People who live in flats can reach the inside of their windows but not the outside, and leaning out with a cloth is dangerous. They need a window cleaning robot that they place on the glass with one hand. It should wet and wipe the pane by itself, turn back at the frame, and answer to the infrared remote that is supplied with it. Panes are upright and from 400 mm wide, and some have a blind or bars only 80 mm off the glass. The cloths must come off for washing without tools.

The robot runs from a mains adapter through an extension lead. If the mains fails it must stay on the glass and sound an alarm until someone comes. If it still falls, a 4 m safety rope of 4 mm, tied indoors, has to catch it. Wet cloths, spray and damp air are always near the electrics.

| Need | Target or limit |
|---|---|
| Yearly volume | 50,000 |
| Size without lead and rope | at most 330 x 165 mm, standing 70 mm off the glass |
| Mass, empty | at most 1.1 kg |
| Hold at rest, clean dry glass | resists 20 N along the pane |
| Hold while wiping | no slip on upright glass, with its water aboard |
| Mains failure | stays up for 20 minutes |
| Rope attachment | 700 N |
| Supply | 24 V, 96 W; plug 5.5 x 2.1 mm |
| Water carried | at least 25 ml |
| Rubbing speed | at least 0.3 m/s at the cloth's fastest point on the glass |
| Life | 100 hours of cleaning |
| Factory cost, without accessories | at most 35 euros |

The designer's answer:

**Holding on and wiping with the same thing**

Two demands pull against each other: the robot has to stick to the glass, and its cloth has to rub at 0.3 m/s. The obvious layout is a square suction chamber between two belts, with a cloth round it. That cloth rubs only as fast as the robot travels. At 0.3 m/s it would cross a 400 mm pane in little over a second, which leaves no time to find the frame. So I let the cloths turn. Two round pads sit side by side, each with suction in its middle. One stands on the glass while its motor swings the body, the other wipes, and then they change over. The price is that round pads leave the corners of the pane unwiped.

The hold sets their size. I choose 2.8 kPa and assume a friction of 0.5. For 20 N, each pad then needs 20 / (2 x 0.5 x 2800) = 0.0071 m², a circle of 95 mm. I make the sealed circle 104 mm, which gives 24 N a pad. The cloth needs a ribbed ring outside the suction to press it on the glass, so the ring is 140 mm and the pad 147 mm over its pile. With the axes 148 mm apart, the pads clear each other by 1 mm and the robot is 295 mm long.

**Two drives under 70 mm**

When the body lies level beside the standing pad, its weight acts 74 mm from the axis: 1.03 kg x 9.81 x 0.074 = 0.75 N m. I ask 1.0 N m of each drive, and 2 N m for short peaks.

Motors standing upright don't fit. The floor of the chassis is at 16 mm, a 385 motor with its tabs takes 43 mm and the cover 2 mm. That leaves 9 mm for a reduction of about 120 and the output bearings. So the motor lies flat, and a brass worm turns the drive through a right angle onto a 29-tooth acetal wheel. A 13-tooth sintered pinion then drives a 54-tooth gear of glass-filled nylon. The ratio is 29 x 54 / 13 = 120.

At 0.65 A the motor gives 14.3 N mm. Through the worm (0.62) and the rest (0.95) that makes 1.0 N m at the disc. The motor then runs at 9000 x (1 - 14.3/48) = 6300 rpm, so the disc turns at 52 rpm, and the outermost cloth on the glass, 68 mm from the axis, rubs at 0.37 m/s. Half the ratio would need twice the current, and four times the heat in the winding.

Brushless motors would last longer, but the life asked is only 100 hours and the cost limit is tight. I take brushed motors, without encoders or brakes. An inertial chip measures the swing, and the motor current together with the vacuum shows a frame. The worm's lead angle of 8.2° doesn't lock when greased, so the motors are shorted at rest while the mains is on. Without it their drivers are dead, but with both pads standing the body can't swing without dragging one of them.

The output shaft is stainless hexagon bar in two 8 x 16 x 5 mm ball bearings, with centres 13.8 mm apart. The gear above them loads them most: 1.0 N m at its 21.6 mm pitch radius is 46 N, or 49 N with its 20° flanks, so the upper bearing carries 49 x 20.7 / 13.8 = 74 N, and twice that at peak, which is little for this size. The bar's own flats drive the disc.

**Air, water and damp**

A fan over each disc would save the duct. But the gearbox lid's plate ends at 46 mm and a fan stack is about 27 mm high, so it would stand 73 mm off the glass before it had a cover. It would also mean a second motor and driver. One fan sits at the waist instead, over a flat duct that reaches both discs. Its 60 mm impeller at 25,000 rpm has a tip speed of 79 m/s. Air density times tip speed squared is 7.4 kPa, and I need 0.38 of that. A silicone lip closes the 2 mm between each turning disc and the chassis.

The air has come through wet cloth, so two flues lead it straight to slots in the hand grips, past the electrics. Foam closes each flue on the cover.

The tank lies under the duct, with about 5400 mm² in plan and 5.8 mm of depth inside. A pump would need a pick-up that works whichever way the robot hangs. I use two bought ultrasonic mesh atomisers and a felt cross that reaches all four sides of the tank.

**When the mains fails, or the hold does**

A four-cell pack of 700 mAh, or 10.4 Wh, feeds the fan, the logic and the buzzer. With 500 mAh, leaks or an aged pack would each cut the hold to 19 minutes. The pack is 24 x 58 x 28 mm and fills the room between the gearbox and the side wall. It gives less than 3 C here, so I take 5 C cells, which hold more for their size than 10 C ones. A diode keeps the discs off it.

The rope goes round a 5 mm stainless pin between two cheeks of the chassis. At the pin each cheek is 3.3 mm thick, so 700 N presses on it with 350 / (3.3 x 5) = 21 MPa. The cheeks run on as keels to the duct, and cross ribs tie them to the side walls and screw towers. The cover's slot is open down to the seam, so a rope that pulls along the robot doesn't bear on the cover.

**Making and putting together**

At 50,000 a year, tools pay for themselves, and all the plastic pieces are injection moulded with 0.6° of draft on most walls. The chassis is PC-ABS because it takes the fall. Cover, discs, rings and tank are ABS, and the gear cases are glass-filled nylon. Gaskets and felts are die cut.

Each gearbox is greased and closed on the bench. The rope pin is pressed in and the DC lead laid in its forks first, then come duct lid, gearboxes, fan, tank, board and battery, and the cover is closed with eight screws from below. The discs go on next, each with one centre screw, and the pads last. No wire crosses a turning joint, and no two sockets on the main board are alike. A second board, under the cover, carries the remote's infrared receiver behind a dark window, with the lamps and the power switch. The DC lead leaves through a strain relief bushing in the end wall and ends in a socket for the 5.5 x 2.1 mm plug.

For washing, the ring clicks off four sprung barbs that catch 0.7 mm deep. Eight pointed dogs find their way between 96 teeth, so it goes back at any angle. With the rings off, the cover screws can be reached past the discs.

**Check against the brief**

- Size: met, 295 x 147 x 62 mm. It fits a 400 mm pane; how much of one it wipes is to be tested, and the buyer has yet to say whether unwiped corners will do.
- Mass: 1.03 kg by calculation, under the limit by 6 %; most of the boards' components aren't drawn, so a complete robot has to be weighed.
- Hold at rest: to be tested. Two pads give 2 x 24 x 0.5 = 24 N, the robot's own weight included, if the friction is 0.5. If the buyer means 20 N on top of that weight, it takes 30 N, and the fan must hold about 3.5 kPa at rest.
- Hold while wiping: missed at 2.8 kPa, and the weakest point. The turning pad resists little sliding, so the standing one has 12 N against 10.4 N of robot and water, before any pull from lead and rope. Below a friction of about 0.43 it slides, and spray lowers friction. The wiping pad must also turn so that its drag lifts the body, because the standing pad can't carry the swing moment as well. So the fan must pull harder while the robot wipes, at the cost of drive torque. It presses on both pads, so this works only if a turning cloth drags less than a standing one grips; that and the pull needed have to be measured on wet glass, also with one pad above the other.
- Mains failure: to be tested. With 90 % of the pack and a 92 % converter, 8.6 Wh last 33 minutes if fan, logic and alarm take 15.7 W, and 27 if leaks raise that to 19 W. An aged pack, at 80 %, still gives 10.4 x 0.8 x 0.9 x 0.92 = 6.9 Wh, or 22 minutes at 19 W.
- Rope attachment: to be tested. The pressure at the pin is low for PC-ABS, but the ribs behind it need a drop.
- Supply: the plug fits; the power is to be tested, since the margin is only 1 %. Discs 2.6 A, fan 1.3 A and logic 0.05 A make 95 W; spray and charger pause while a disc is over its rated current.
- Water: met, about 30 ml.
- Rubbing speed: 0.37 m/s at 1 N m, so met while the drag stays under about 1.5 N m. The stronger suction for the hold raises that drag, so the fan's speed must be set with both limits in view.
- Life: to be tested, on the motor brushes first.
- Frame finding, wetting in every attitude, alarm and resistance to damp: to be tested.
- Remote: missed from indoors, since its receiver faces away from the glass. A second one must look through the pane from the belly; its place between the pads has to be worked out.
- Cloths off without tools: the ring needs none, but the pull that frees it from its barbs is still to be worked out.
- Placing with one hand: to be tested with small hands; the grips are 87 mm apart.
- Volume: moulding and die cutting suit it, but cycle and assembly times aren't worked out yet.
- Cost: not costed, so the 35 euros stay open until the parts and assembly are priced, before release. One fan, brushed motors, no encoders and few metal pieces serve it.

**Next**

The model below has neither of these changes yet, and both hold up its release:

1. Find the fan's speed by slip tests.
2. Place the receiver and try it from indoors.

design.py (build123d, millimetres) builds the pieces and their assembly, and ends with product, the parts list, where each made piece names the folder of its shop programs. Its other words: bodies: what moves as one, the first standing still; joins: how the copies of a body hold; joints: a tree, each at 0 in the pose drawn; stops: copies that meet at the end of a range; couples: gears, screws, belts and cables; cables: drawn only; order: each copy with the way it comes from, and how far; show: about six seconds of the product at work; beside: lies by the product; yearly: how many are made in a year; spec: the ratings, loads, sizes and flows of such a product; drives: what moves each axis; tools: tool points with their payload; balances: it walks, flies, swims or balances. Part 1 of 3:

FILE: design.py
"""Twin-disc window cleaning robot. The glass is z = 0; the lamp end is +y, the rope end -y."""

import math
from functools import cache

from build123d import *


# ---- Main sizes
HEIGHT = 62
DISC_Y = 74  # both disc axes from the middle; the pads' pile all but touches
WALL = 2.2  # cover and chassis
THIN = 1.7  # inner mouldings
DRAFT = 0.6
PLAY = 0.15  # a side, between mouldings

# ---- Outline of the body: two round lobes and a hollow waist
LOBE_R, LOBE_Y, WAIST = 69.5, 73, 63
SEAM = 31  # where cover and chassis meet
BELLY = 14  # underside of the chassis
FLOOR = BELLY + WALL
BAND_LEAN, BAND_ROUND = 2, 2
LIP_H, LIP_IN = 2, 1  # the cover's lip in the chassis' rebate

# ---- Cover
SIDE_LEAN, SHOULDER = 8, 3
CROWN_R = 200  # across
CROWN_DROP = [(40, 0.4), (74, 1.5), (100, 4), (122, 8.3), (146, 15.5)]  # along: y, and the fall from the top
GRIP_X, GRIP_Z, GRIP_FLAT, GRIP_RUN, GRIP_RISE = 43, 37.5, 23, 15.5, 14  # back wall, floor, half the floor's length, its curved ends
GRIP_CORNER, GRIP_COVE, GRIP_LEAN, GRIP_EDGE = (4, 17), 2.5, 3.5, 0.8
VENTS, VENT_PITCH, VENT_W, VENT_H, VENT_Z = 11, 4.4, 2.4, 10, 46.5
WINDOW_Y, WINDOW_L, WINDOW_W, WINDOW_T, WINDOW_LEDGE = 69, 40.5, 20.5, 1.2, 3
LAMP_Y, LAMP_PITCH, LAMP_D, LAMP_TOP = 85.5, 11, 4.4, 59.5
LAMPS = [(k * LAMP_PITCH, LAMP_Y) for k in (-1, 0, 1)]
BUTTON_Y, BUTTON_D, BUTTON_TOP = 45.5, 16, 60.8  # sunk 0.5 under the lowest point of its rim, so that a table does not press it
ROPE_SLOT_Y, ROPE_SLOT_W = -129.5, 6  # its inner end; behind the knot it runs down to the seam, so that the rope never bears on the cover
LENS_FOOT_D, LENS_FOOT_H, LENS_ROOM = 6.8, 3.6, 2
BUTTON_SEAT, BUTTON_FLANGE, BUTTON_WALL, BUTTON_STEM = 58.4, 19, 1.3, 3
BUTTON_LIFT, LENS_LIFT = 0.45, 0.2  # free play under the cover, so that neither presses on the board

# ---- Thread-forming screws: diameter, length, head diameter, head height
BIG, LONG, MID, SMALL = (2.9, 9.5, 5.5, 2.4), (2.6, 10, 4.9, 2.15), (2.6, 8, 4.9, 2.15), (2.2, 6.5, 4.2, 1.8)
PILOT = {BIG: 2.3, LONG: 2.05, MID: 2.05, SMALL: 1.75}
CLEAR = {BIG: 3.2, LONG: 2.9, MID: 2.9, SMALL: 2.5}
BOSS = {BIG: 5.9, LONG: 5.3, MID: 5.3, SMALL: 4.5}
TOWER_WALL, TOWER_FLOOR, HEAD_PLAY = 1.5, 2, 0.8  # sunk screw seats
RIB = 1.2


def corners(x, y):
    return [(x, y), (-x, y), (-x, -y), (x, -y)]


def polar(radius, angle, centre=(0, 0)):
    return (centre[0] + radius * math.cos(math.radians(angle)), centre[1] + radius * math.sin(math.radians(angle)))


SIDE_SCREWS, END_SCREWS, TOWER_TOP = corners(57.5, 50), corners(22, 129), 35  # cover screws, under the pads
COVER_SCREWS = SIDE_SCREWS + END_SCREWS

# ---- Pad, ring and drive disc
PAD_D, CLOTH, HEM_D, PAD_ROUND = 147, 3.5, 116, 5.5  # 145 and the loose pile
ELASTIC_D, ELASTIC_W, ELASTIC_T = 123, 5, 1  # sewn under the hem, as stretched
RING_D, RING_BORE, RING_RIBS, RING_RIB_H, RING_RIM = 140, 96, 24, 1, 2.4
RING_LAND, RING_PLATE, RING_EDGE, COLLAR_R, COLLAR_T, COLLAR_TOP = 1.8, 1.6, 9, 55.75, 1.3, 10
RING_FACE = CLOTH + RING_RIB_H
RING_BACK = RING_FACE + RING_PLATE
BEAD, BEAD_Z, BEAD_RAMP = 0.85, 7.3, 0.6  # the ring clicks over the disc's barbs, which catch 0.7 deep
RING_TEETH, TOOTH_R, TOOTH_L, TOOTH_W, TOOTH_TOP = 96, 49.2, 2, 1.7, 9.6  # pointed teeth on the ring, so that it goes on at any angle
DOG_Z, POINT_ANGLE = 6.4, 55  # the disc's ribs end in pointed dogs between those teeth
BAND_R, BAND_T, BAND_Z, SPOKES, SPOKE_W, BARB_W, BARB_Z = 54.6, 1.2, 6.4, 4, 2.4, 8, 7.1  # the disc's springy band
SKIRT_R, SKIRT_T = 52.2, 1.6
DISC_Z, DISC_RIBS, DISC_RIB_H, PORT_D, PORT_R = 10.3, 8, 2.9, 13, 22.5
DISC_TOP = DISC_Z + THIN
HUB_D, HUB_TOP, HUB_FLOOR = 19, 13.7, 1.8
SEAL_IN, SEAL_FOOT_W, SEAL_FOOT_H, SEAL_KERB, SEAL_PINCH = 65, 2.4, 1.25, 0.7, 0.15  # the lip seal's foot, squeezed by an eighth in a groove of the disc
SEAL_OUT, SEAL_LIP_T, SEAL_BEND = 76, 0.6, 0.4  # its lip, bent by the chassis: with the suction it presses with 1.5 N and drags 0.05 N m

# ---- Disc drive, about the disc's axis: worm 1 : 29 and spur 13 : 54, in all 120 : 1
SPUR_M, PINION_TEETH, GEAR_TEETH, SPUR_SHIFT, SPUR_THINNING = 0.8, 13, 54, 0.3, 0.08
LEAD, WHEEL_TEETH, WORM_PITCH_D, WHEEL_THINNING, WORM_THINNING = 3.175, 29, 7, 0.05, 0.14  # normal module 1
WORM_M, PRESSURE = LEAD / math.pi, 20
HELIX = math.degrees(math.atan2(WORM_M, WORM_PITCH_D))  # the worm's lead angle, and the helix of its wheel
SPUR_CENTRES = SPUR_M * (PINION_TEETH + GEAR_TEETH) / 2
WHEEL_R = WORM_M * WHEEL_TEETH / 2
WHEEL_LEAD = 2 * math.pi * WHEEL_R / math.tan(math.radians(HELIX))
MOTOR_X, MOTOR_Z, WORM_MID = -38.5, 31.5, 17.4  # the motor's axis; the wheel's middle from the motor's face
PIN_X = MOTOR_X + WHEEL_R + WORM_PITCH_D / 2
PIN_Y = math.sqrt(SPUR_CENTRES**2 - PIN_X**2)
MOTOR_Y = PIN_Y - WORM_MID
WHEEL_W, GEAR_Z, GEAR_W, GEAR_RIM_R, GEAR_HUB_D, GEAR_WEB = 5, 35.7, 7.4, 18, 14, 2
WHEEL_FLOAT, GEAR_CLEAR = 0.3, 0.55  # over the pinion; between the wheel's hub and the output gear
WHEEL_HUB_D, WHEEL_RIM_D, SPLINE_D, SPLINE_TIGHT, PINION_PLAY = 15, 23, 10.8, 0.04, 0.03  # the wheel is pressed on the pinion's shortened teeth; the pinion is reamed
WHEEL_STOP_D, WHEEL_STOP_GAP = 12, 0.5  # a ring in the case under the wheel's hub: the worm's reversing thrust can't work the wheel off its pinion
DECK, WELL, CASE_TOP = 35, 25.8, 44.3  # floor under the output gear, floor under the wheel, rim
GEAR_ROOM_R, WHEEL_ROOM_R, WORM_ROOM_X, WORM_ROOM_Y, MOTOR_WALL = 22.8, 16.3, -49.9, 27, 2.2
CASE_LID_SCREWS = [polar(GEAR_ROOM_R + 3, 10), polar(GEAR_ROOM_R + 3, -110), polar(WHEEL_ROOM_R + 3, 85, (PIN_X, PIN_Y)), (WORM_ROOM_X - 3, 8)]
CASE_FEET, FOOT_Z = [(WORM_ROOM_X - 5, 20), polar(GEAR_ROOM_R + 5, 75), polar(GEAR_ROOM_R + 5, -30)], 27
PIN_D, PIN_L, PIN_Z, PIN_BOSS = 4, 24, 22.8, 7.4
BEARING_BORE, BEARING_D, BEARING_W, BEARING_INNER = 8, 16, 5, 10.6  # ball bearing 688-2RS
BEARING_BOSS, BEARING_WAIST, SPIGOT_D = 20.6, 14, 18.8
BEARING_SEAT = BEARING_D - 0.09  # grips the outer rings all round; collar, shoulders and clip shut them in
SHAFT_D = BEARING_BORE + 0.005  # k5
TIP_BORE, TIP_D, TIP_W, TIP_INNER, TIP_FLANGE, TIP_FLANGE_T = 3, 7, 3, 4.3, 8.1, 0.8  # flanged ball bearing F683-ZZ at the worm's tip
TIP_Y = WORM_ROOM_Y - TIP_FLANGE_T
SHAFT_HEAD_AF, SHAFT_FOOT, SHAFT_HEAD_TOP, SHAFT_COLLAR, SHAFT_TOP = 12.7, 8.6, FLOOR - 0.6, 10.4, 43.8  # the head is the hexagon bar itself
SHAFT_RELIEF, RELIEF_RAMP, SHAFT_KNURL, HEAD_CHAMFER = 7.8, 0.5, 7.6, 1  # between the bearing seats; under the gear
SOCKET_EASE, KNURL_TIGHT = 0.02, 0.07  # the disc's socket narrows by its draft until it grips the head, so neither disc nor gear has play when the drive reverses
SHAFT_TAP, SHAFT_TAP_L, SHAFT_DRILL, SHAFT_DRILL_L, EDGE = 3, 8, 2.5, 11, 0.4
CLIP_Z, CLIP_GROOVE, CLIP_D, CLIP_T, GROOVE_W = 41.9, 5, 11, 0.7, 0.9  # E-clip DIN 6799 5
WORM_START, WORM_HUB_D, WORM_L, WORM_CHAMFER, WORM_SHOULDER, JOURNAL_D = 3, 4.4, 12, 0.8, 4, 2.97
WORM_BORE, WORM_BORE_L, WORM_DRILL, WORM_DRILL_L = 2.36, 9.5, 2.25, 10.2  # reamed, and pressed on the motor's knurl
WORM_TIP_R, WORM_ROOT_R = WORM_PITCH_D / 2 + WORM_M, WORM_PITCH_D / 2 - 1.25 * WORM_M
JOURNAL_START = round(TIP_Y - MOTOR_Y - 0.2, 1)  # within the motor's end play, so that the tip bearing takes the thrust outward
WORM_END = JOURNAL_START + TIP_W + 0.6
MOTOR_D, MOTOR_L, MOTOR_CAP, MOTOR_TABS, MOTOR_TAB_X = 27.7, 37.8, 5.5, 5, 9  # can size 385
MOTOR_SHAFT, MOTOR_KNURL, MOTOR_SHAFT_L, MOTOR_BOSS, MOTOR_BOSS_H, MOTOR_HOLE_X = 2.3, 2.4, 12, 10, 2, 8
M25, M25_CLEAR, M25_L, M25_HEAD, M25_HEAD_H = 2.5, 2.8, 5, 4.7, 1.4
ACCESS_D, ACCESS_BOSS, BUNG_HEAD, BUNG_HEAD_T, BUNG_L = 6, 9, 8.5, 1, 3  # the driver's ways to the motor screws, and the plugs that keep the grease in
ACCESS = [(-MOTOR_HOLE_X, WORM_ROOM_Y + TIP_W), (MOTOR_HOLE_X, PIN_Y + WHEEL_ROOM_R + THIN)]  # from the worm's axis; the y of the mouth

# ---- Tank and spray heads
TANK_W, TANK_L, TANK_ROUND, TANK_WALL, TANK_TOP = 78, 67, 8, 1.4, 22.6  # 30 ml
SPRAY_X, SPRAY_D, SPRAY_EYE = 49, 21, 7
SPRAYS = [(SPRAY_X, 0), (-SPRAY_X, 0)]
NECK_COVE, OUTLET_D, TANK_SCREWS, TANK_SEAT = 1.2, 9, [(31, 22), (-31, -22)], 19.2
FILLER_Z, FILLER_L, FILLER_W, FILLER_IN, FILLER_SEAT = 18.2, 7, 4, -56.6, -61.8  # in the left side of the waist, clear of the pads
PLUG_L, PLUG_W, PLUG_T, PLUG_TIGHT, PLUG_BEAD, TAB_W, TAB_L = 13, 8.4, 1.3, 0.1, 0.35, 8, 10  # its tab stands free beyond the belly
WICK_W, WICK_T, WICK_PEG, WICK_PEG_Y, PELLET_D, PELLET_T = 9, 2, 3, 25, 8, 3  # felt leads the water to both meshes in any attitude
WICK_PEGS = [(0, WICK_PEG_Y), (0, -WICK_PEG_Y)]
PIEZO_D, PIEZO_T, WASHER_T, WASHER_SQUEEZE, CAP_FLOOR, CAP_COLLAR = 16, 0.8, 1.5, 0.25, 1.3, 1
PIEZO_Z = BELLY - WASHER_T + WASHER_SQUEEZE - PIEZO_T
CAP_Z = PIEZO_Z - WASHER_T + WASHER_SQUEEZE - CAP_FLOOR
WAY_W, WAY_END, WAY_WALL, LEAD_GAP = 2.6, 12.5, 1.1, 4  # the leads' covered way, from the ceramic up beside the tank; the cushion's gap for their joints
WAY_SLOT_W, WAY_SLOT_L = 5, 11.5  # passes their plug through the pocket's roof
POCKET_GAP, POCKET_WALL = 0.3, 2
POCKET_TOP = TANK_TOP + POCKET_WALL

# ---- Suction duct and fan
DUCT_W, DUCT_L, DUCT_R, DUCT_WALL, DUCT_TOP = 30, 119, 31, 2, 28.6
INTAKE_Y, INTAKE_W, INTAKE_L = 52.5, 26, 12
GASKET_T, GASKET_W, LID_Z, LID_R = 1.5, 3.1, 29.6, 35
LID_TOP = LID_Z + THIN
DUCT_SCREWS, FAN_SCREWS = corners(20.9, 48), corners(*polar(38.5, 50))
BARB_AT, BARB_D, BARB_BORE, BARB_H = (10, 46), 3, 1.2, 3
IMPELLER_D, EYE_D, BLADES, BLADE_T, BLADE_H, BLADE_SWEEP, BLADE_KEY = 60, 25, 9, 1.2, 4, 55, 0.3
TRIM_D, TRIM_W, TRIM_H = 58, 2.5, 0.6  # a ring of stock that is cut back to balance the rotor
SHROUD_Z, SHROUD_T, NECK_H, IMPELLER_T, IMPELLER_HUB_D, IMPELLER_HUB_H = 31.9, 1.2, 2, 1.4, 10, 4.2
BLADE_TOP = SHROUD_Z + SHROUD_T + BLADE_H
FAN_SEAT = BLADE_TOP + IMPELLER_T - 0.6
FAN_D, FAN_H, FAN_BASE, FAN_BASE_T, FAN_STATOR, FAN_SHAFT, FAN_STUD, FAN_HUB, FAN_HOLE_R = 27.9, 17, 25.6, 3.5, 22, 5, 11, 11, 8
FAN_PILOT, FAN_FLAT, FAN_PILOT_L, PILOT_TIGHT = 6, 5.2, 4, 0.06  # a plain, flatted spigot centres and drives the impeller
FAN_TOP = FAN_SEAT + FAN_H
SCROLL_R, SCROLL_TOP, TURRET_R, TURRET_SLOT, FAN_LUG = 33, 39.8, 15.5, 6, 2.5
FLUE_BACK, FLUE_L, FLUE_TOP, FLUE_GAP = 27.8, 57, 54.8, 2  # two flues lead the damp exhaust to the vents, past the electrics
FLUE_FACE = GRIP_X - WALL - FLUE_GAP + (HEIGHT - 5 - LID_TOP) * math.tan(math.radians(GRIP_LEAN))  # at its foot; it leans with the scoop
MOUTH_L, MOUTH_H, MOUTH_FOAM_W, MOUTH_FOAM_T = 47.4, 10.6, 3, 3

# ---- Electrics
BOARD_T, MAIN_Z, LAMP_BOARD_Z = 1.6, 20.2, 49.4
MAIN_OUTLINE = [(29.5, 38.5), (51, 38.5), (51, 56.5), (63, 56.5), (65, 73), (63.5, 88), (56.5, 105.5), (45, 120), (29, 131), (29, 122), (15, 122), (15, 136), (-15, 136), (-15, 114), (-8, 108), (13.5, 108), (13.5, 97), (25, 85), (29.5, 85)]
MAIN_SCREWS = [(45.5, 44.5), (52, 101), (-9, 129)]
LAMP_BOARD_W, LAMP_BOARD_Y = 46, (36.5, 91)
LAMP_SCREWS = [(s * x, y) for s in (1, -1) for x, y in ((15, BUTTON_Y), (19, LAMP_Y))]
LAMP_BOARD_TOP = LAMP_BOARD_Z + BOARD_T
SWITCH_W, SWITCH_H, SWITCH_BODY, SWITCH_KNOB, SWITCH_SPAN, SWITCH_PY, SWITCH_TRAVEL = 6, 5, 3.5, 3.5, 9, 4.5, 0.25
JST = {"VH": (3.96, 3.9, 8.5, 9.4, 16.5), "XH": (2.5, 4.9, 5.75, 7, 9.8), "PH": (2, 3.9, 4.5, 6, 8)}  # pitch, length beyond the pins, width, height, height with the plug
SOCKETS = {  # on the main board: series, ways, middle, angle. No two are alike, so no plug fits a wrong socket
    "Supply": ("VH", 2, (56.5, 63.5), 0),
    "Backup": ("XH", 4, (53.5, 90.5), 0),
    "Power": ("XH", 3, (36, 68), 0),
    "Disc A": ("PH", 2, (34, 54), 0),
    "Disc B": ("XH", 2, (44.5, 53), 0),
    "Left spray": ("PH", 3, (35, 60.5), 0),
    "Right spray": ("PH", 4, (45.3, 60.5), 0),
    "Ribbon": ("PH", 7, (33.5, 83), 90),
}
LAMP_SOCKET, SENSOR_AT, SENSOR_H, SUPPLY_PIN_HOLE = (0, 39.8), (36, 44.8), 10, 1.7
BATTERY_AT, BATTERY_W, BATTERY_L, BATTERY_H = (-41.6, -82), 24, 58, 28  # between the gearbox's foot, a screw tower and the side wall
FOAM_T, FOAM_SET, FOAM_MARGIN, CRADLE_H, CRADLE_L = 2, 1.4, 4, 10, 14
BATTERY_Z = FLOOR + FOAM_SET
LEAD_Z, LEAD_D, LEAD_SEAT = 22.5, 3.8, -141.5  # the DC lead leaves the rope end
RELIEF_HOLE, RELIEF_FLATS, RELIEF_HEAD, RELIEF_HEAD_T, RELIEF_L, RELIEF_PANEL = 8, 7.3, 11, 4.8, 12, 1.6
EYE_Y, EYE_Z, EYE_W, EYE_PIN_D, EYE_PIN_L, EYE_TIGHT = -132.3, 38, 10.4, 5, 20, 0.06  # the rope goes round a steel pin between two cheeks of the chassis
CHEEK_T, CHEEK_TOP, CHEEK_FRONT, CHEEK_BACK = 3.8, 43.5, -137.3, -127
KEEL_T, KEEL_TOP, KEEL_KNEE, KNEE_ROUND, KEEL_RING, OUTER_KEEL = 3, 23.6, -106, 6, 24, 14.6  # the cheeks run on as keels, round the bearing to the duct; two more lie beside them
BRACE_Y, BRACE_T, BRACE_TOP = -119, 2.4, 28.4  # cross ribs hand the fall to the side walls and the screw towers
FALL = 700  # N: 1 kg that falls the rope's whole length
WIRE_FORKS, FORK_GAP, FORK_H = [(55, 29, 0), (48.5, -84, 0), (40, -108, -50)], 4.2, 7  # hold the supply wires
BEND = 3.4  # a cable's bend radius, in diameters

ROPE_D, HOOK_L, HOOK_WIRE, HOOK_WIDE, HOOK_EYE = 4, 50, 5, 25, 8
HANK_AT, HANK_ANGLE, HANK_L, HANK_R, HANK_TURNS, HANK_WRAPS = (133, -140), 12, 84, 12.5, 4, 9  # 4 m of rope
SPARE_RINGS = [(-14, -225), (-29, -236)]
JACK_D, JACK_L, JACK_TAIL, JACK_NOSE = 10, 18, 9, 9  # socket for a 5.5 x 2.1 barrel plug

BASE = (Align.CENTER, Align.CENTER, Align.MIN)
HANG = (Align.CENTER, Align.CENTER, Align.MAX)
CUT = Mode.SUBTRACT


# ---------------------------------------------------------------- Features
def slope(height, angle=DRAFT):
    return abs(height) * math.tan(math.radians(angle))


def drill_point(d):
    return slope(d / 2, 31)


def drum(d, z0, z1, mode=Mode.ADD):
    """A plain round between two heights."""
    with Locations((0, 0, min(z0, z1))):
        return Cylinder(d / 2, abs(z1 - z0), align=BASE, mode=mode)


def cone(d0, d1, z0, z1, mode=Mode.ADD):
    with Locations((0, 0, min(z0, z1))):
        return Cone(*((d0 / 2, d1 / 2) if z0 < z1 else (d1 / 2, d0 / 2)), abs(z1 - z0), align=BASE, mode=mode)


def post(d, root, tip, mode=Mode.ADD):
    """A drafted boss or core pin, d across at its tip."""
    return cone(d + 2 * slope(tip - root), d, root, tip, mode)


def lead_in(d, mouth, way, mode=CUT):
    """A chamfer at the mouth of a bore that runs up (way 1) or down (way -1)."""
    return cone(d + 2 * EDGE, d, mouth, mouth + way * EDGE, mode)


def prism(sketch, root, tip, draft=DRAFT, mode=Mode.ADD):
    """Extrudes a sketch from the height root to the height tip, narrowing by the draft."""
    start = Plane((0, 0, root), z_dir=(0, 0, tip - root))
    solids = [Solid.extrude(Pos(0, 0, root) * face, (0, 0, tip - root)) for face in sketch.faces()]
    return add([s.draft([f for f in s.faces() if abs(f.normal_at().Z) < 0.5], start, draft) if draft else s for s in solids], mode=mode)


def oblong(width, length, radius=0, at=(0, 0)):
    with BuildSketch() as plan:
        with Locations(at):
            RectangleRounded(width, length, radius) if radius else Rectangle(width, length)
    return plan.sketch


def annulus(inside, outside):
    with BuildSketch() as plan:
        Circle(outside / 2)
        Circle(inside / 2, mode=CUT)
    return plan.sketch


def flatted(d, across):
    """A round with two flats."""
    with BuildSketch() as plan:
        Circle(d / 2)
        Rectangle(2 * d, across, mode=Mode.INTERSECT)
    return plan.sketch


def section(*points):
    """A half section for a revolve about z: points are (radius, height)."""
    with BuildSketch(Plane.XZ) as half:
        with BuildLine():
            Polyline(*points, close=True)
        make_face()
    return half.sketch


def hexagon(across):
    with BuildSketch() as plan:
        RegularPolygon(across / 2, 6, major_radius=False)
    return plan.sketch


def stadium(length, width):
    with BuildSketch() as plan:
        SlotOverall(length, width)
    return plan.sketch


def pointed(width, length, root, tip):
    """A tooth that runs along x, with drafted flanks and a roof that ends in an edge at the height tip."""
    eaves = tip - math.copysign(slope(width / 2, POINT_ANGLE), tip - root)
    foot, top = width / 2, width / 2 - slope(eaves - root)
    with BuildPart() as tooth:
        with BuildSketch(Plane.YZ):
            with BuildLine():
                Polyline((-foot, root), (foot, root), (top, eaves), (0, tip), (-top, eaves), close=True)
            make_face()
        extrude(amount=length / 2, both=True)
    return tooth.part


def teeth_plan(module, teeth, thinning, shift=0):
    """Involute teeth, one of them centred on +x."""
    pitch, pressure = module * teeth / 2, math.radians(PRESSURE)
    base, root, tip = pitch * math.cos(pressure), pitch + (shift - 1.25) * module, pitch + (shift + 1) * module
    foot = base if base > root + 0.1 else root
    thickness = module * (math.pi / 2 + 2 * shift * math.tan(pressure)) - thinning
    involute = lambda r: math.tan(a := math.acos(min(base / r, 1))) - a
    half = lambda r: math.degrees(thickness / (2 * pitch) + involute(pitch) - involute(r))
    step, edges = 360 / teeth, []
    for middle in (k * step for k in range(teeth)):
        for side in (-1, 1):
            edges.append(Edge.make_three_point_arc(*(polar(r, middle + side * half(r)) for r in (foot, (foot + tip) / 2, tip))))
            if foot > root:
                edges.append(Edge.make_line(polar(root, middle + side * half(foot)), polar(foot, middle + side * half(foot))))
        edges.append(Edge.make_line(polar(tip, middle - half(tip)), polar(tip, middle + half(tip))))
        edges.append(Edge.make_three_point_arc(*(polar(root, middle + a) for a in (half(foot), step / 2, step - half(foot)))))
    return Face(Wire(edges))


# ---------------------------------------------------------------- Cover
def outline(inset=0):
    """The body in plan, at the seam."""
    hollow = (LOBE_Y**2 + WAIST**2 - LOBE_R**2) / (2 * (LOBE_R - WAIST))
    x, y = polar(LOBE_R - inset, -math.degrees(math.atan2(LOBE_Y, hollow + WAIST)), (0, LOBE_Y))
    with BuildSketch() as plan:
        with BuildLine():
            for s in (1, -1):
                ThreePointArc((s * x, s * y), (0, s * (LOBE_Y + LOBE_R - inset)), (-s * x, s * y))
                ThreePointArc((-s * x, s * y), (-s * (WAIST - inset), 0), (-s * x, -s * y))
        make_face()
    return plan.sketch


@cache
def crown(inset=0):
    """All that lies under the cover's crowned top."""
    spine, fan = Axis((0, 0, HEIGHT - CROWN_R), (0, 1, 0)), 56
    half = [(y, HEIGHT - inset - drop) for y, drop in CROWN_DROP]
    points = [(-y, z) for y, z in half[::-1]] + [(0, HEIGHT - inset)] + half
    with BuildPart() as vault:
        with BuildSketch(Plane.YZ) as ridge:
            with BuildLine():
                Spline(*points)
                Polyline(points[-1], (points[-1][0], HEIGHT - CROWN_R / 2), (points[0][0], HEIGHT - CROWN_R / 2), points[0])
            make_face()
        revolve(ridge.sketch.rotate(spine, -fan / 2), spine, fan)
    return vault.part


@cache
def grips(grow=0):
    """The two scoops at the waist."""
    with BuildPart() as scoop:
        for turn, above in ((8, 0), (24, 0), (40, 0), (56, 0), (70, 0), (82, 0), (82, 6), (82, 13)):
            out, up = math.sin(math.radians(turn)), 1 - math.cos(math.radians(turn))
            z = GRIP_Z - grow + (GRIP_RISE + grow) * up + above
            back = GRIP_X - grow + slope(HEIGHT - 5, GRIP_LEAN) - slope(z, GRIP_LEAN) + GRIP_COVE * (1 - out) ** 3
            with BuildSketch(Plane.XY.offset(z)):
                with Locations((back, 0)):
                    length = 2 * (GRIP_FLAT + (GRIP_RUN + grow) * out + above / 7)
                    RectangleRounded(WAIST, length, GRIP_CORNER[0] + (GRIP_CORNER[1] - GRIP_CORNER[0] + grow) * out, align=(Align.MIN, Align.CENTER))
        loft()
    return [scoop.part, scoop.part.rotate(Axis.Z, 180)]


def window_plan(inset=0):
    with BuildSketch() as plan:
        with Locations((0, WINDOW_Y)):
            SlotOverall(WINDOW_L - 2 * inset, WINDOW_W - 2 * inset)
    return plan.sketch


@cache
def cover_skin():
    """The cover as one solid, with its scoops and its lip."""
    with BuildPart() as skin:
        prism(outline(), SEAM, HEIGHT + 1, SIDE_LEAN)
        add(crown(), mode=Mode.INTERSECT)
        fillet(skin.faces().sort_by(Axis.Z)[-1].edges(), SHOULDER)
        whole = skin.part
        add(grips(), mode=CUT)
        fillet([e for e in skin.edges(Select.LAST) if whole.shells()[0].distance_to(e @ 0.5) < 0.01 and grips()[e.center().X < 0].distance_to(e @ 0.5) < 0.01], GRIP_EDGE)
        prism(outline(LIP_IN + PLAY), SEAM, SEAM - LIP_H + PLAY, 0)
    return skin.part


@cache
def cover_room():
    """The hollow of the cover, less its bosses and ribs."""
    with BuildPart() as room:
        prism(outline(WALL), SEAM, HEIGHT, SIDE_LEAN)
        add(crown(WALL), mode=Mode.INTERSECT)
        fillet(room.faces().sort_by(Axis.Z)[-1].edges(), SHOULDER - WALL + 0.2)
        add(grips(WALL), mode=CUT)
        prism(outline(WALL), SEAM, SEAM - 2 * LIP_H, 0)
        with Locations(*COVER_SCREWS):
            post(BOSS[BIG], HEIGHT, TOWER_TOP, CUT)
        for x, y in COVER_SCREWS:  # a rib ties each boss to the side wall
            with Locations(Location((x, y), math.degrees(math.atan2(y - math.copysign(LOBE_Y, y), x)))):
                prism(oblong(12, RIB + 0.4, at=(7, 0)), HEIGHT - 8, TOWER_TOP + 2, mode=CUT)
        for places, beyond in ((SIDE_SCREWS, 5), (END_SCREWS, 2)):  # cored up to the wall, against sink marks
            with Locations(*places):
                post(PILOT[BIG] - 0.1, TOWER_TOP, TOWER_TOP + BIG[1] + beyond)
        with Locations(*LAMP_SCREWS):
            post(BOSS[SMALL], HEIGHT, LAMP_BOARD_TOP, CUT)
            post(PILOT[SMALL] - 0.05, LAMP_BOARD_TOP, LAMP_BOARD_Z + SMALL[1] + 0.9)
        with Locations(*LAMPS):
            drum(LENS_FOOT_D + 0.4, LAMP_BOARD_TOP + LENS_FOOT_H + LENS_LIFT, HEIGHT, CUT)
        with Locations((0, BUTTON_Y)):
            drum(BUTTON_FLANGE + 0.6, BUTTON_SEAT, HEIGHT, CUT)
        for s in (1, -1):  # two ribs press on the battery's foam
            prism(oblong(BATTERY_W - 3 * FOAM_MARGIN, RIB + 0.4, at=(BATTERY_AT[0], BATTERY_AT[1] + s * BATTERY_L / 4)), HEIGHT - 4, BATTERY_Z + BATTERY_H + FOAM_SET, mode=CUT)
        for s in (1, -1):  # and two shut the rope's pin in
            prism(oblong(RIB + 0.4, 14, at=(s * (EYE_PIN_L / 2 + 1.2), EYE_Y - 3.5)), HEIGHT - 8, EYE_Z - 1, mode=CUT)
    return room.part


@cache
def cover_openings():
    """The window's bed, and the holes for window, lamps, button and rope."""
    with BuildPart() as bed:
        prism(window_plan(), HEIGHT - 6, HEIGHT + 1, 0)
        add(crown(WINDOW_T), mode=CUT)
    with BuildPart() as holes:
        add(bed.part)
        prism(window_plan(WINDOW_LEDGE), HEIGHT - 6, HEIGHT + 0.5, 0)
        with Locations(*LAMPS):
            post(LAMP_D + 0.1, HEIGHT, LAMP_BOARD_TOP + LENS_FOOT_H + LENS_LIFT)
        with Locations((0, BUTTON_Y)):
            post(BUTTON_D + 0.4, HEIGHT + 1, BUTTON_SEAT)
        prism(oblong(ROPE_SLOT_W + 0.4, 20, 1.5, (0, ROPE_SLOT_Y - 10)), HEIGHT - 8, SEAM - LIP_H)
    return holes.part.solids()


@cache
def cover_vents():
    with BuildPart() as slots:
        with BuildSketch(Plane.YZ.offset(GRIP_X + 4)):
            with Locations((0, VENT_Z)), GridLocations(VENT_PITCH, 0, VENTS, 1):
                SlotOverall(VENT_H, VENT_W, rotation=90)
        extrude(amount=-WALL - 4.5)
    return [slots.part, slots.part.rotate(Axis.Z, 180)]


def make_cover():
    with BuildPart() as cover:
        add(cover_skin())
        add(cover_room(), mode=CUT)
        add([*cover_openings(), *cover_vents()], mode=CUT)
    return cover.part


def make_window():
    with BuildPart() as window:
        prism(window_plan(0.1), HEIGHT - 6, HEIGHT + 1, 0)
        add(crown(), mode=Mode.INTERSECT)
        add(crown(WINDOW_T), mode=CUT)
    return window.part


def make_lamp_lens():
    """A light pipe whose hollow foot stands over the lamp on the board."""
    with BuildPart() as lens:
        post(LAMP_D - 0.15, LAMP_BOARD_TOP + LENS_FOOT_H, LAMP_TOP)
        fillet(lens.edges().group_by(Axis.Z)[-1], 0.8)
        post(LENS_FOOT_D - 0.1, LAMP_BOARD_TOP, LAMP_BOARD_TOP + LENS_FOOT_H)
        drum(LAMP_D, LAMP_BOARD_TOP, LAMP_BOARD_TOP + LENS_ROOM, CUT)
    return lens.part


def make_button():
    flange = BUTTON_SEAT - BUTTON_LIFT
    with BuildPart() as button:
        post(BUTTON_D - 0.1, flange, BUTTON_TOP)
        fillet(button.edges().group_by(Axis.Z)[-1], 0.6)
        drum(BUTTON_FLANGE, flange - BUTTON_WALL, flange)
        post(BUTTON_D - 2 * BUTTON_WALL, flange - BUTTON_WALL, BUTTON_TOP - BUTTON_WALL - 0.1, CUT)
        post(BUTTON_STEM, BUTTON_TOP - BUTTON_WALL, LAMP_BOARD_TOP + SWITCH_H)
    return button.part


# ---------------------------------------------------------------- Chassis
def tank_plan(grow=0):
    """The tank, with a round wing over each spray head."""
    side, wing, cove = TANK_W / 2 + grow, SPRAY_D / 2 + grow, max(NECK_COVE - grow, 0.6)
    neck = math.sqrt((wing + cove) ** 2 - (SPRAY_X - side - cove) ** 2)
    with BuildSketch() as plan:
        RectangleRounded(2 * side, TANK_L + 2 * grow, TANK_ROUND + grow)
        Polygon((side + cove, neck), (-side - cove, neck), (-SPRAY_X, 0), (-side - cove, -neck), (side + cove, -neck), (SPRAY_X, 0), align=None)
        with Locations(*corners(side + cove, neck)):
            Circle(cove, mode=CUT)
        with Locations(*SPRAYS):
            Circle(wing)
    return plan.sketch


def duct_plan(grow=0):
    """The suction duct: from an intake over each disc to the room under the fan."""
    with BuildSketch() as plan:
        RectangleRounded(DUCT_W + 2 * grow, DUCT_L + 2 * grow, 3 + grow)
        Circle(DUCT_R + grow)
        fillet([v for v in plan.vertices() if abs(v.Y) < DUCT_R + 4], 6 - grow)
    return plan.sketch


def both_drives(points):
    """Places about the disc's axis, for the drive at the lamp end and the one at the rope end."""
    return [(s * x, s * (y + DISC_Y)) for s in (1, -1) for x, y in points]


@cache
def chassis_hollows():
    """What is sunk into the chassis from below: tank pocket, the ways for the spray heads' leads, and screw wells."""
    with BuildPart() as hollows:
        prism(tank_plan(POCKET_GAP), BELLY, TANK_TOP)
        with Locations(*COVER_SCREWS):
            post(BIG[2] + HEAD_PLAY, BELLY, TOWER_TOP - TOWER_FLOOR)
        with Locations(*SPRAYS):
            prism(oblong(WAY_W + 0.2, 6, at=(0, WAY_END - 3)), BELLY, TANK_TOP)
    return hollows.part.solids()


@cache
def lead_hole():
    """Seat and hole of the strain relief bushing."""
    with BuildPart() as hole:
        with BuildSketch(Plane.XZ.offset(-LEAD_SEAT)):
            with Locations((0, LEAD_Z)):
                add(flatted(RELIEF_HEAD + 0.6, RELIEF_FLATS + 3))
        extrude(amount=2)
        with BuildSketch(Plane.XZ.offset(-LEAD_SEAT)):
            with Locations((0, LEAD_Z)):
                add(flatted(RELIEF_HOLE, RELIEF_FLATS))
        extrude(amount=-WALL)
    return hole.part


def across_waist(x):
    """The plane across the filler at x; its normal points out of the left side, and its y toward the glass."""
    return Plane((x, 0, FILLER_Z), x_dir=(0, 1, 0), z_dir=(-1, 0, 0))


@cache
def filler_way():
    """The bed of the filler plug's head, and the hole for its stem."""
    with BuildPart() as way:
        with Locations(across_waist(FILLER_SEAT)):
            prism(oblong(PLUG_L + 0.6, 2 * PLUG_W, PLUG_W / 2, (0, PLUG_W / 2 - 0.3)), 0, 3, 0)
            prism(stadium(FILLER_L + 1, FILLER_W + 1), 0, -3, 0)
    return way.part


def along_eye():
    """The plane across the rope's pin, at the robot's middle."""
    return Plane((0, EYE_Y, EYE_Z), x_dir=(0, 1, 0), z_dir=(1, 0, 0))


def rope_anchor():
    """Two cheeks that slope down into keels, a ring round the bearing, a brace from wall to wall, and ribs to both screw towers."""
    end, rim, middle = -LOBE_Y - LOBE_R, SEAM - LIP_H - 0.6, (EYE_W + CHEEK_T) / 2
    side = [(end, FLOOR), (end, rim), (end + 3.2, rim), (CHEEK_FRONT, CHEEK_TOP), (CHEEK_BACK, CHEEK_TOP), (KEEL_KNEE, KEEL_TOP), (-DISC_Y, KEEL_TOP), (-DISC_Y, FLOOR)]
    with BuildPart() as anchor:
        for s in (1, -1):
            prism(oblong(CHEEK_T, -DISC_Y - end, at=(s * middle, (end - DISC_Y) / 2)), FLOOR, CHEEK_TOP + 1)
        with BuildSketch(Plane.YZ) as profile:
            with BuildLine():
                Polyline(*side, close=True)
            make_face()
            fillet(profile.vertices().sort_by_distance((KEEL_KNEE, KEEL_TOP, 0))[0], KNEE_ROUND)
        extrude(amount=EYE_PIN_L, both=True, mode=Mode.INTERSECT)
        with Locations((0, -DISC_Y)):
            post(KEEL_RING + 2 * KEEL_T - 0.4, FLOOR, KEEL_TOP)
            post(KEEL_RING, KEEL_TOP, FLOOR, CUT)
        prism(oblong(2 * LOBE_R, BRACE_T, at=(0, BRACE_Y)), FLOOR, BRACE_TOP)
        for x, y in END_SCREWS[2:]:
            s = math.copysign(1, x)
            prism(oblong(KEEL_T, -DUCT_L / 2 - DUCT_WALL / 2 - BRACE_Y, at=(s * OUTER_KEEL, (BRACE_Y - DUCT_L / 2 - DUCT_WALL / 2) / 2)), FLOOR, KEEL_TOP)
            prism(oblong(abs(x) - middle, BRACE_T, at=((x + s * middle) / 2, y)), FLOOR, TOWER_TOP - 0.4)
            prism(oblong(BRACE_T, BRACE_Y - end, at=(x, (BRACE_Y + end) / 2)), FLOOR, BRACE_TOP)
        prism(outline(LIP_IN + 0.6), BELLY, CHEEK_TOP + 1, 0, Mode.INTERSECT)
    return anchor.part


def make_chassis():
    with BuildPart() as duct:
        prism(duct_plan(DUCT_WALL + 0.1), FLOOR, DUCT_TOP)
        prism(duct_plan(), DUCT_TOP, FLOOR, mode=CUT)
    with BuildPart() as chassis:
        prism(outline(), SEAM, BELLY, BAND_LEAN)
        fillet(chassis.faces().sort_by(Axis.Z)[0].edges(), BAND_ROUND)
        prism(outline(WALL), SEAM, FLOOR, BAND_LEAN, CUT)
        prism(outline(LIP_IN), SEAM, SEAM - LIP_H, 0, CUT)
        with BuildPart(mode=Mode.PRIVATE) as pocket:
            prism(tank_plan(POCKET_GAP + POCKET_WALL), FLOOR, POCKET_TOP)
            with Locations(*SPRAYS):
                prism(oblong(WAY_SLOT_W + 2 * THIN, 6, 1, (0, WAY_END + THIN - 3)), FLOOR, POCKET_TOP)
            prism(outline(WALL / 2), SEAM, BELLY, BAND_LEAN, Mode.INTERSECT)
        add([pocket.part, duct.part, rope_anchor()])
        # Bosses: cover, gearboxes, duct lid, fan, tank, main board
        with Locations(*COVER_SCREWS):
            post(BIG[2] + HEAD_PLAY + 2 * TOWER_WALL, FLOOR, TOWER_TOP)
        bosses = [(both_drives(CASE_FEET), BIG, FLOOR, FOOT_Z), (DUCT_SCREWS, MID, FLOOR, LID_Z), (FAN_SCREWS, LONG, POCKET_TOP, LID_Z), (MAIN_SCREWS, SMALL, FLOOR, MAIN_Z)]
        for places, screw, root, top in bosses:
            with Locations(*places):
                post(BOSS[screw], root, top)
        with Locations(*TANK_SCREWS):
            post(BOSS[LONG], POCKET_TOP, LID_Z)
        for x, y in DUCT_SCREWS:
            prism(oblong(3, RIB + 0.3, at=(math.copysign(DUCT_W / 2 + DUCT_WALL + 0.8, x), y)), FLOOR, DUCT_TOP - 2)
        # Battery cradle and forks for the wires
        with Locations(BATTERY_AT):
            for s in (1, -1):
                prism(oblong(THIN, 2 * CRADLE_L, at=(s * (BATTERY_W / 2 + PLAY + THIN / 2), 0)), FLOOR, FLOOR + CRADLE_H)
                prism(oblong(CRADLE_L, THIN, at=(0, s * (BATTERY_L / 2 + PLAY + THIN / 2))), FLOOR, FLOOR + CRADLE_H)
        with Locations(*[Location((x, y), angle) for x, y, angle in WIRE_FORKS]):
            for s in (1, -1):
                prism(oblong(RIB + 0.3, 5, at=(s * (FORK_GAP + RIB + 0.3) / 2, 0)), FLOOR, FLOOR + FORK_H)
        # Hollows and holes
        add([*chassis_hollows(), lead_hole(), filler_way()], mode=CUT)
        with Locations(along_eye()):
            drum(EYE_PIN_D - EYE_TIGHT, -EYE_PIN_L / 2, EYE_PIN_L / 2, CUT)
            lead_in(EYE_PIN_D - EYE_TIGHT, EYE_W / 2 + CHEEK_T - 0.15, -1)
        for places, screw, root, top in bosses:
            with Locations(*places):
                post(PILOT[screw] - 0.1, top, max(root - 1.4, top - screw[1]) if top - root < 6 else root + 0.4, CUT)
        with Locations(*TANK_SCREWS):
            post(PILOT[LONG] - 0.1, TANK_TOP, LID_Z, CUT)
        with Locations(*COVER_SCREWS):
            drum(CLEAR[BIG], TOWER_TOP - TOWER_FLOOR, TOWER_TOP, CUT)
        with Locations((0, DISC_Y), (0, -DISC_Y)):
            drum(SPIGOT_D + 2 * PLAY, BELLY, FLOOR, CUT)
        with Locations(*SPRAYS):
            prism(oblong(WAY_SLOT_W, WAY_SLOT_L, 0.8, (0, WAY_END - WAY_SLOT_L / 2)), TANK_TOP, POCKET_TOP, 0, CUT)
        for s in (1, -1):
            prism(oblong(INTAKE_W, INTAKE_L, 2, (0, s * INTAKE_Y)), BELLY, FLOOR, 0, CUT)
    return chassis.part


# ---------------------------------------------------------------- Duct and fan
def make_duct_gasket():
    with BuildPart() as gasket:
        prism(duct_plan(GASKET_W), 0, GASKET_T, 0)
        prism(duct_plan(), 0, GASKET_T, 0, CUT)
    return gasket.part


def make_duct_lid():
    kerb = -PLAY
    with BuildPart() as lid:
        with BuildSketch(Plane.XY.offset(LID_Z)):
            add(duct_plan(GASKET_W))
            Circle(LID_R)
            RectangleRounded(2 * FLUE_FACE, FLUE_L, 1)  # the floor of both flues
            with Locations(*FAN_SCREWS):
                Circle(BOSS[MID] / 2 + 1.2)
            for y in {y for _, y in DUCT_SCREWS}:
                with Locations((0, y)):
                    SlotCenterToCenter(2 * DUCT_SCREWS[0][0], BOSS[MID] + 0.7)
        extrude(amount=THIN)
        with BuildPart():  # a kerb that places the gasket, and the lid in the duct
            prism(duct_plan(kerb), LID_Z - GASKET_T - 0.5, LID_Z, 0)
            prism(duct_plan(kerb - RIB), LID_Z - GASKET_T - 0.5, LID_Z, 0, CUT)
        prism(annulus(2 * (SCROLL_R - PLAY - RIB), 2 * (SCROLL_R - PLAY)), LID_TOP, LID_TOP + 0.8, 0)  # centres the fan housing
        drum(EYE_D + 2 * SHROUD_T + 1, LID_Z, LID_TOP, CUT)
        with Locations(BARB_AT):  # nipple for the pressure tube
            drum(BARB_D, LID_TOP, LID_TOP + BARB_H)
            drum(BARB_BORE, LID_Z, LID_TOP + BARB_H, CUT)
        with Locations(*DUCT_SCREWS, *FAN_SCREWS):
            drum(CLEAR[MID], LID_Z, LID_TOP, CUT)
    return lid.part


@cache
def fan_housing_room(grow=0):
    """Scroll, motor turret and both flues; with grow, the housing round them."""
    with BuildPart() as room:
        cone(2 * (SCROLL_R + grow), 2 * (SCROLL_R + grow - slope(SCROLL_TOP + grow - LID_TOP, 1)), LID_TOP, SCROLL_TOP + grow)
        post(2 * (TURRET_R + grow), SCROLL_TOP, FAN_TOP + grow)
        if grow:
            rims = room.edges().filter_by(GeomType.CIRCLE).group_by(Axis.Z)
            fillet(rims[-1] + rims[-2], 1.2)
        inset = 2 * (THIN - grow)
        with PolarLocations((FLUE_BACK + FLUE_FACE) / 2, 2):
            prism(oblong(FLUE_FACE - FLUE_BACK - inset, FLUE_L - inset), LID_TOP, FLUE_TOP - inset / 2, GRIP_LEAN)
    return room.part


def fan_housing_slots():
    """Four slots in the motor's turret pass the wires, and dry air that the swirl behind the impeller draws in over the motor."""
    with BuildPart() as slots:
        with PolarLocations(TURRET_R + 1, 4, 45):
            prism(oblong(7, TURRET_SLOT, 1), FAN_TOP + THIN, SCROLL_TOP)
    return slots.part


def flue_mouth():
    """The plane of the right flue's face, at the middle of the vents."""
    return Plane((FLUE_FACE - slope(VENT_Z - LID_TOP, GRIP_LEAN), 0, VENT_Z), x_dir=(0, 1, 0), z_dir=(1, 0, slope(1, GRIP_LEAN)))


def fan_housing_outlets():
    """A mouth toward each row of vents."""
    with BuildPart() as outlet:
        with BuildSketch(Plane.YZ.offset(FLUE_FACE)), Locations((0, VENT_Z)):
            RectangleRounded(MOUTH_L, MOUTH_H, 1)
        extrude(amount=-THIN - 2)
    return [outlet.part, outlet.part.rotate(Axis.Z, 180)]


def make_vent_gasket():
    with BuildPart() as gasket:
        extrude(oblong(MOUTH_L + 2 * MOUTH_FOAM_W, MOUTH_H + 2 * MOUTH_FOAM_W, 1), MOUTH_FOAM_T)
        extrude(oblong(MOUTH_L, MOUTH_H, 1), MOUTH_FOAM_T, mode=CUT)
    return gasket.part


def make_fan_housing():
    with BuildPart() as housing:
        add(fan_housing_room(THIN))
        with Locations(*FAN_SCREWS):
            drum(BOSS[LONG] + 2.4, LID_TOP, LID_TOP + FAN_LUG)
        for x, y in FAN_SCREWS:
            with Locations(Location((x, y), math.degrees(math.atan2(y, x)))):
                prism(oblong(6, BOSS[LONG] + 2, at=(-3, 0)), LID_TOP, LID_TOP + FAN_LUG, 0)
        add([fan_housing_room(), fan_housing_slots(), *fan_housing_outlets()], mode=CUT)
        with Locations(*FAN_SCREWS):
            drum(CLEAR[LONG], LID_TOP, LID_TOP + FAN_LUG, CUT)
        with PolarLocations(FAN_HOLE_R, 4):
            drum(M25_CLEAR, FAN_TOP, FAN_TOP + THIN, CUT)
        drum(FAN_SHAFT + 2, FAN_TOP, FAN_TOP + THIN, CUT)
    return housing.part


def blade_plan(grow=0):
    """One blade, swept back against a fan that turns clockwise, seen from the cover."""
    inner, outer = EYE_D / 2 + 1.5, IMPELLER_D / 2 - 1.6
    with BuildSketch() as plan:
        with BuildLine():
            spine = ThreePointArc(polar(inner, 0), polar((inner + outer) / 2, 0.6 * BLADE_SWEEP), polar(outer, BLADE_SWEEP))
        SlotArc(spine, BLADE_T + 2 * grow)
    return plan.sketch


def make_impeller():
    with BuildPart() as impeller:
        drum(IMPELLER_D, BLADE_TOP, BLADE_TOP + IMPELLER_T)
        cone(IMPELLER_HUB_D + 3, IMPELLER_HUB_D, BLADE_TOP, FAN_SEAT - IMPELLER_HUB_H)
        with PolarLocations(0, BLADES):
            prism(blade_plan(), BLADE_TOP, BLADE_TOP - BLADE_H - BLADE_KEY)
        drum(FAN_HUB + 0.2, FAN_SEAT, BLADE_TOP + IMPELLER_T, CUT)
        prism(flatted(FAN_PILOT - PILOT_TIGHT, FAN_FLAT), FAN_SEAT - IMPELLER_HUB_H, FAN_SEAT, 0, CUT)
        cone(FAN_PILOT + EDGE, FAN_FLAT - EDGE, FAN_SEAT, FAN_SEAT - 2 * EDGE, CUT)
        prism(annulus(TRIM_D - 2 * TRIM_W, TRIM_D), BLADE_TOP + IMPELLER_T, BLADE_TOP + IMPELLER_T + TRIM_H, 0)
    return impeller.part


def make_impeller_shroud():
    top = SHROUD_Z + SHROUD_T
    with BuildPart() as shroud:
        drum(IMPELLER_D, SHROUD_Z, top)
        drum(EYE_D + 2 * SHROUD_T, SHROUD_Z - NECK_H, SHROUD_Z)
        drum(EYE_D, SHROUD_Z - NECK_H, top, CUT)
        fillet(shroud.edges().filter_by(GeomType.CIRCLE).group_by(Axis.Z)[-1].sort_by(SortBy.RADIUS)[0], 0.6)
        with PolarLocations(0, BLADES):  # the blades are welded into these grooves
            prism(blade_plan(), top - BLADE_KEY, top, 0, CUT)
    return shroud.part


# ---------------------------------------------------------------- Gearbox
def worm_room_plan(grow=0):
    x0, y0, y1 = WORM_ROOM_X - grow, MOTOR_Y + MOTOR_WALL - slope(CASE_TOP - MOTOR_Z) - grow, WORM_ROOM_Y + grow
    return oblong(PIN_X - x0, y1 - y0, 1.6 + grow, ((PIN_X + x0) / 2, (y0 + y1) / 2))


@cache
def gear_room(grow=0):
    """The room for output gear, wheel and worm; with grow, the case round it."""
    with BuildPart() as room:
        for centre, radius, floor in (((0, 0), GEAR_ROOM_R, DECK), ((PIN_X, PIN_Y), WHEEL_ROOM_R, WELL)):
            with Locations(centre):
                cone(2 * (radius + grow), 2 * (radius + grow - slope(CASE_TOP - floor + grow)), CASE_TOP, floor - grow)
        prism(worm_room_plan(grow), CASE_TOP, WELL - grow)
    return room.part

def along_worm(y):
    """The plane across the worm's axis at y; its normal points away from the motor."""
    return Plane((MOTOR_X, y, MOTOR_Z), x_dir=(1, 0, 0), z_dir=(0, 1, 0))


def motor_holes():
    with BuildPart() as holes:
        with Locations(along_worm(MOTOR_Y)):
            drum(MOTOR_BOSS + PLAY, -1, MOTOR_WALL + 0.5)
            with GridLocations(2 * MOTOR_HOLE_X, 0, 2, 1):
                drum(M25_CLEAR, -1, MOTOR_WALL + 0.5)
            drum(MOTOR_D + 0.4, -3, 0)
    return holes.part


def tip_holes():
    """The tip bearing's seat, and a way for the driver to each motor screw."""
    with BuildPart() as holes:
        with Locations(along_worm(WORM_ROOM_Y)):
            drum(TIP_D - 0.06, -0.5, TIP_W + 1)
        for x, y in ACCESS:
            with Locations(along_worm(y)), Locations((x, 0)):
                post(ACCESS_D - 0.2, 0, WORM_ROOM_Y - y - 0.5)
                lead_in(ACCESS_D - 0.2, 0, -1, Mode.ADD)
    return holes.part


def make_gear_case():
    hub_floor = MOTOR_Z - WHEEL_W / 2 - 0.2
    with BuildPart() as case:
        add(gear_room(THIN))
        post(BEARING_BOSS, DECK, FLOOR)
        drum(SPIGOT_D, BELLY + 0.2 + EDGE, FLOOR)
        cone(SPIGOT_D - 2 * EDGE, SPIGOT_D, BELLY + 0.2, BELLY + 0.2 + EDGE)
        with Locations(*CASE_LID_SCREWS):
            post(BOSS[MID], CASE_TOP, DECK)
        with Locations(*CASE_FEET):
            post(BIG[2] + HEAD_PLAY + 2 * TOWER_WALL, CASE_TOP, FOOT_Z)
        with Locations((PIN_X, PIN_Y)):
            drum(PIN_BOSS, PIN_Z - THIN + 0.3, WELL - THIN)
        with Locations(along_worm(WORM_ROOM_Y)):
            drum(TIP_D + 3, 1, TIP_W)
        for x, y in ACCESS:
            with Locations(along_worm(y)), Locations((x, 0)):
                post(ACCESS_BOSS, WORM_ROOM_Y - y + 1, 0)
        prism(oblong(MOTOR_D - 3, THIN, at=(MOTOR_X, MOTOR_Y + THIN / 2)), WELL - THIN, CASE_TOP, 0)  # the motor's flat seat
        add(gear_room(), mode=CUT)
        with Locations((PIN_X, PIN_Y)):
            drum(PIN_BOSS, WELL, hub_floor)
            prism(annulus(WHEEL_STOP_D, WHEEL_STOP_D + 2 * RIB), WELL, MOTOR_Z - WHEEL_W / 2 - WHEEL_STOP_GAP)
            drum(PIN_D, PIN_Z, hub_floor, CUT)
            lead_in(PIN_D, hub_floor, -1)
        # Bearing seats
        drum(BEARING_D + 0.5, FLOOR - WALL, FLOOR - EDGE, CUT)
        cone(BEARING_D + 0.5, BEARING_SEAT, FLOOR - EDGE, FLOOR, CUT)
        drum(BEARING_SEAT, FLOOR, FLOOR + BEARING_W, CUT)
        drum(BEARING_SEAT, DECK, DECK - BEARING_W, CUT)
        lead_in(BEARING_SEAT, DECK, -1)
        post(BEARING_WAIST, DECK - BEARING_W, FLOOR + BEARING_W, CUT)
        with Locations(*CASE_LID_SCREWS):
            post(PILOT[MID] - 0.1, CASE_TOP, DECK + 1.6, CUT)
        with Locations(*CASE_FEET):
            post(BIG[2] + HEAD_PLAY - 0.3, CASE_TOP, FOOT_Z + TOWER_FLOOR, CUT)
            drum(CLEAR[BIG], FOOT_Z, FOOT_Z + TOWER_FLOOR, CUT)
        add([motor_holes(), tip_holes()], mode=CUT)
    return case.part


def make_gear_lid():
    top = CASE_TOP + THIN
    with BuildPart() as lid:
        with BuildSketch(Plane.XY.offset(CASE_TOP)):
            Circle(GEAR_ROOM_R + THIN)
            add(worm_room_plan(THIN))
            with Locations((PIN_X, PIN_Y)):
                Circle(WHEEL_ROOM_R + THIN)
            with Locations(*CASE_LID_SCREWS):
                Circle(BOSS[MID] / 2 + 0.3)
        extrude(amount=THIN)
        with BuildPart():  # a kerb places the lid in the case
            prism(worm_room_plan(-PLAY), CASE_TOP - LIP_H, CASE_TOP, 0)
            prism(worm_room_plan(-PLAY - RIB), CASE_TOP - LIP_H, CASE_TOP, 0, CUT)
            prism(oblong(-2 * MOTOR_X - 6, 4 * WORM_ROOM_Y), CASE_TOP - LIP_H, CASE_TOP, 0, CUT)
        with Locations((PIN_X, PIN_Y)):
            drum(PIN_BOSS, GEAR_Z + GEAR_W + WHEEL_FLOAT, PIN_Z + PIN_L + 1.4)
            drum(PIN_D + 0.1, GEAR_Z + GEAR_W, PIN_Z + PIN_L + 0.2, CUT)
            lead_in(PIN_D + 0.1, GEAR_Z + GEAR_W + WHEEL_FLOAT, 1)
        with Locations(*CASE_LID_SCREWS):
            drum(CLEAR[MID], CASE_TOP, top, CUT)
    return lid.part


def make_pinion():
    """Sintered, and oiled in its pores. Its shortened teeth carry the worm wheel, up to a shoulder."""
    low, shoulder, top = MOTOR_Z - WHEEL_W / 2, GEAR_Z - GEAR_CLEAR, GEAR_Z + GEAR_W
    with BuildPart() as pinion:
        prism(teeth_plan(SPUR_M, PINION_TEETH, SPUR_THINNING, SPUR_SHIFT), low, top, 0)
        prism(annulus(SPLINE_D, WHEEL_HUB_D), low, shoulder, 0, CUT)
        drum(PIN_D + PINION_PLAY, low, top, CUT)
    return pinion.part


def wheel_blank():
    """The worm wheel before its teeth are cut: rim, web and splined hub."""
    low, high, shoulder = MOTOR_Z - WHEEL_W / 2, MOTOR_Z + WHEEL_W / 2, GEAR_Z - GEAR_CLEAR
    with BuildPart() as blank:
        drum(2 * (WHEEL_R + WORM_M), low, high)
        for face, web in ((low, MOTOR_Z - GEAR_WEB / 2), (high, MOTOR_Z + GEAR_WEB / 2)):
            prism(annulus(WHEEL_HUB_D, WHEEL_RIM_D), face, web, 3, CUT)
        drum(WHEEL_HUB_D, high, shoulder)
        with BuildSketch(Plane.XY.offset(low)):
            add(teeth_plan(SPUR_M, PINION_TEETH, SPUR_THINNING + SPLINE_TIGHT, SPUR_SHIFT - SPLINE_TIGHT / (2 * SPUR_M)))
            Circle((SPLINE_D - SPLINE_TIGHT) / 2, mode=Mode.INTERSECT)
        extrude(amount=shoulder - low, dir=(0, 0, 1), mode=CUT)
        lead_in(SPLINE_D - 1.6, shoulder, -1)
    return blank.part


def make_worm_wheel():
    """Right-handed helical teeth, which follow the worm's lead."""
    low, twist = MOTOR_Z - WHEEL_W / 2, 360 * WHEEL_W / WHEEL_LEAD
    teeth = Pos(0, 0, low) * Rot(0, 0, -twist / 2) * teeth_plan(WORM_M, WHEEL_TEETH, WHEEL_THINNING)
    with BuildPart() as wheel:
        add(Solid.extrude_linear_with_rotation(teeth, (0, 0, low), (0, 0, WHEEL_W), twist))
        drum(WHEEL_RIM_D + 1, low, low + WHEEL_W, CUT)
        with BuildPart():
            add(wheel_blank())
            drum(WHEEL_RIM_D + 2, low, GEAR_Z, Mode.INTERSECT)
    return wheel.part


def make_output_gear():
    web = GEAR_Z + (GEAR_W - GEAR_WEB) / 2
    with BuildPart() as gear:
        prism(teeth_plan(SPUR_M, GEAR_TEETH, SPUR_THINNING, -SPUR_SHIFT), GEAR_Z, GEAR_Z + GEAR_W, 0)
        drum(2 * GEAR_RIM_R, GEAR_Z, web, CUT)
        drum(2 * GEAR_RIM_R, web + GEAR_WEB, GEAR_Z + GEAR_W, CUT)
        drum(GEAR_HUB_D, GEAR_Z, CLIP_Z - 0.1)
        drum(BEARING_INNER - 0.1, DECK, GEAR_Z)  # rests on the bearing's inner ring only
        with PolarLocations((GEAR_RIM_R + GEAR_HUB_D / 2) / 2, 6):
            prism(oblong(GEAR_RIM_R - GEAR_HUB_D / 2 + 1, RIB), GEAR_Z, web, 0)
        drum(SHAFT_KNURL - KNURL_TIGHT, DECK, CLIP_Z, CUT)
        lead_in(SHAFT_KNURL - KNURL_TIGHT, DECK, 1)
    return gear.part


def worm_gap(radius):
    """Width of the worm's groove at a radius."""
    return LEAD / 2 + WORM_THINNING + 2 * (radius - WORM_PITCH_D / 2) * math.tan(math.radians(PRESSURE))


def make_worm():
    """One start, right hand; z = 0 is the motor's face."""
    start, end, hub, neck = WORM_MID - WORM_L / 2, WORM_MID + WORM_L / 2, WORM_HUB_D / 2, JOURNAL_D / 2
    bore, reamed, drilled = WORM_BORE / 2, WORM_START + WORM_BORE_L, WORM_START + WORM_DRILL_L
    with BuildPart() as turn:
        outer = WORM_TIP_R + 0.2
        with BuildSketch(Plane.XZ):
            with BuildLine():
                Polyline(*[(r, s * worm_gap(r) / 2) for r, s in ((WORM_ROOT_R, -1), (outer, -1), (outer, 1), (WORM_ROOT_R, 1))], close=True)
            make_face()
        sweep(path=Edge.make_helix(LEAD, LEAD, WORM_PITCH_D / 2), is_frenet=True)
    with BuildPart() as worm:
        profile = [(bore + 0.2, WORM_START), (hub, WORM_START), (hub, start), (WORM_TIP_R, start + WORM_CHAMFER), (WORM_TIP_R, end - WORM_CHAMFER), (hub, end)]
        profile += [(WORM_SHOULDER / 2, end), (WORM_SHOULDER / 2, JOURNAL_START), (neck, JOURNAL_START), (neck, WORM_END - EDGE), (neck - EDGE, WORM_END), (0, WORM_END), (0, drilled + drill_point(WORM_DRILL))]
        profile += [(WORM_DRILL / 2, drilled), (WORM_DRILL / 2, reamed), (bore, reamed), (bore, WORM_START + 0.2)]
        revolve(section(*profile), Axis.Z)
        for k in range(-3, 3):
            add(Pos(0, 0, WORM_MID + k * LEAD) * turn.part, mode=CUT)
    return worm.part
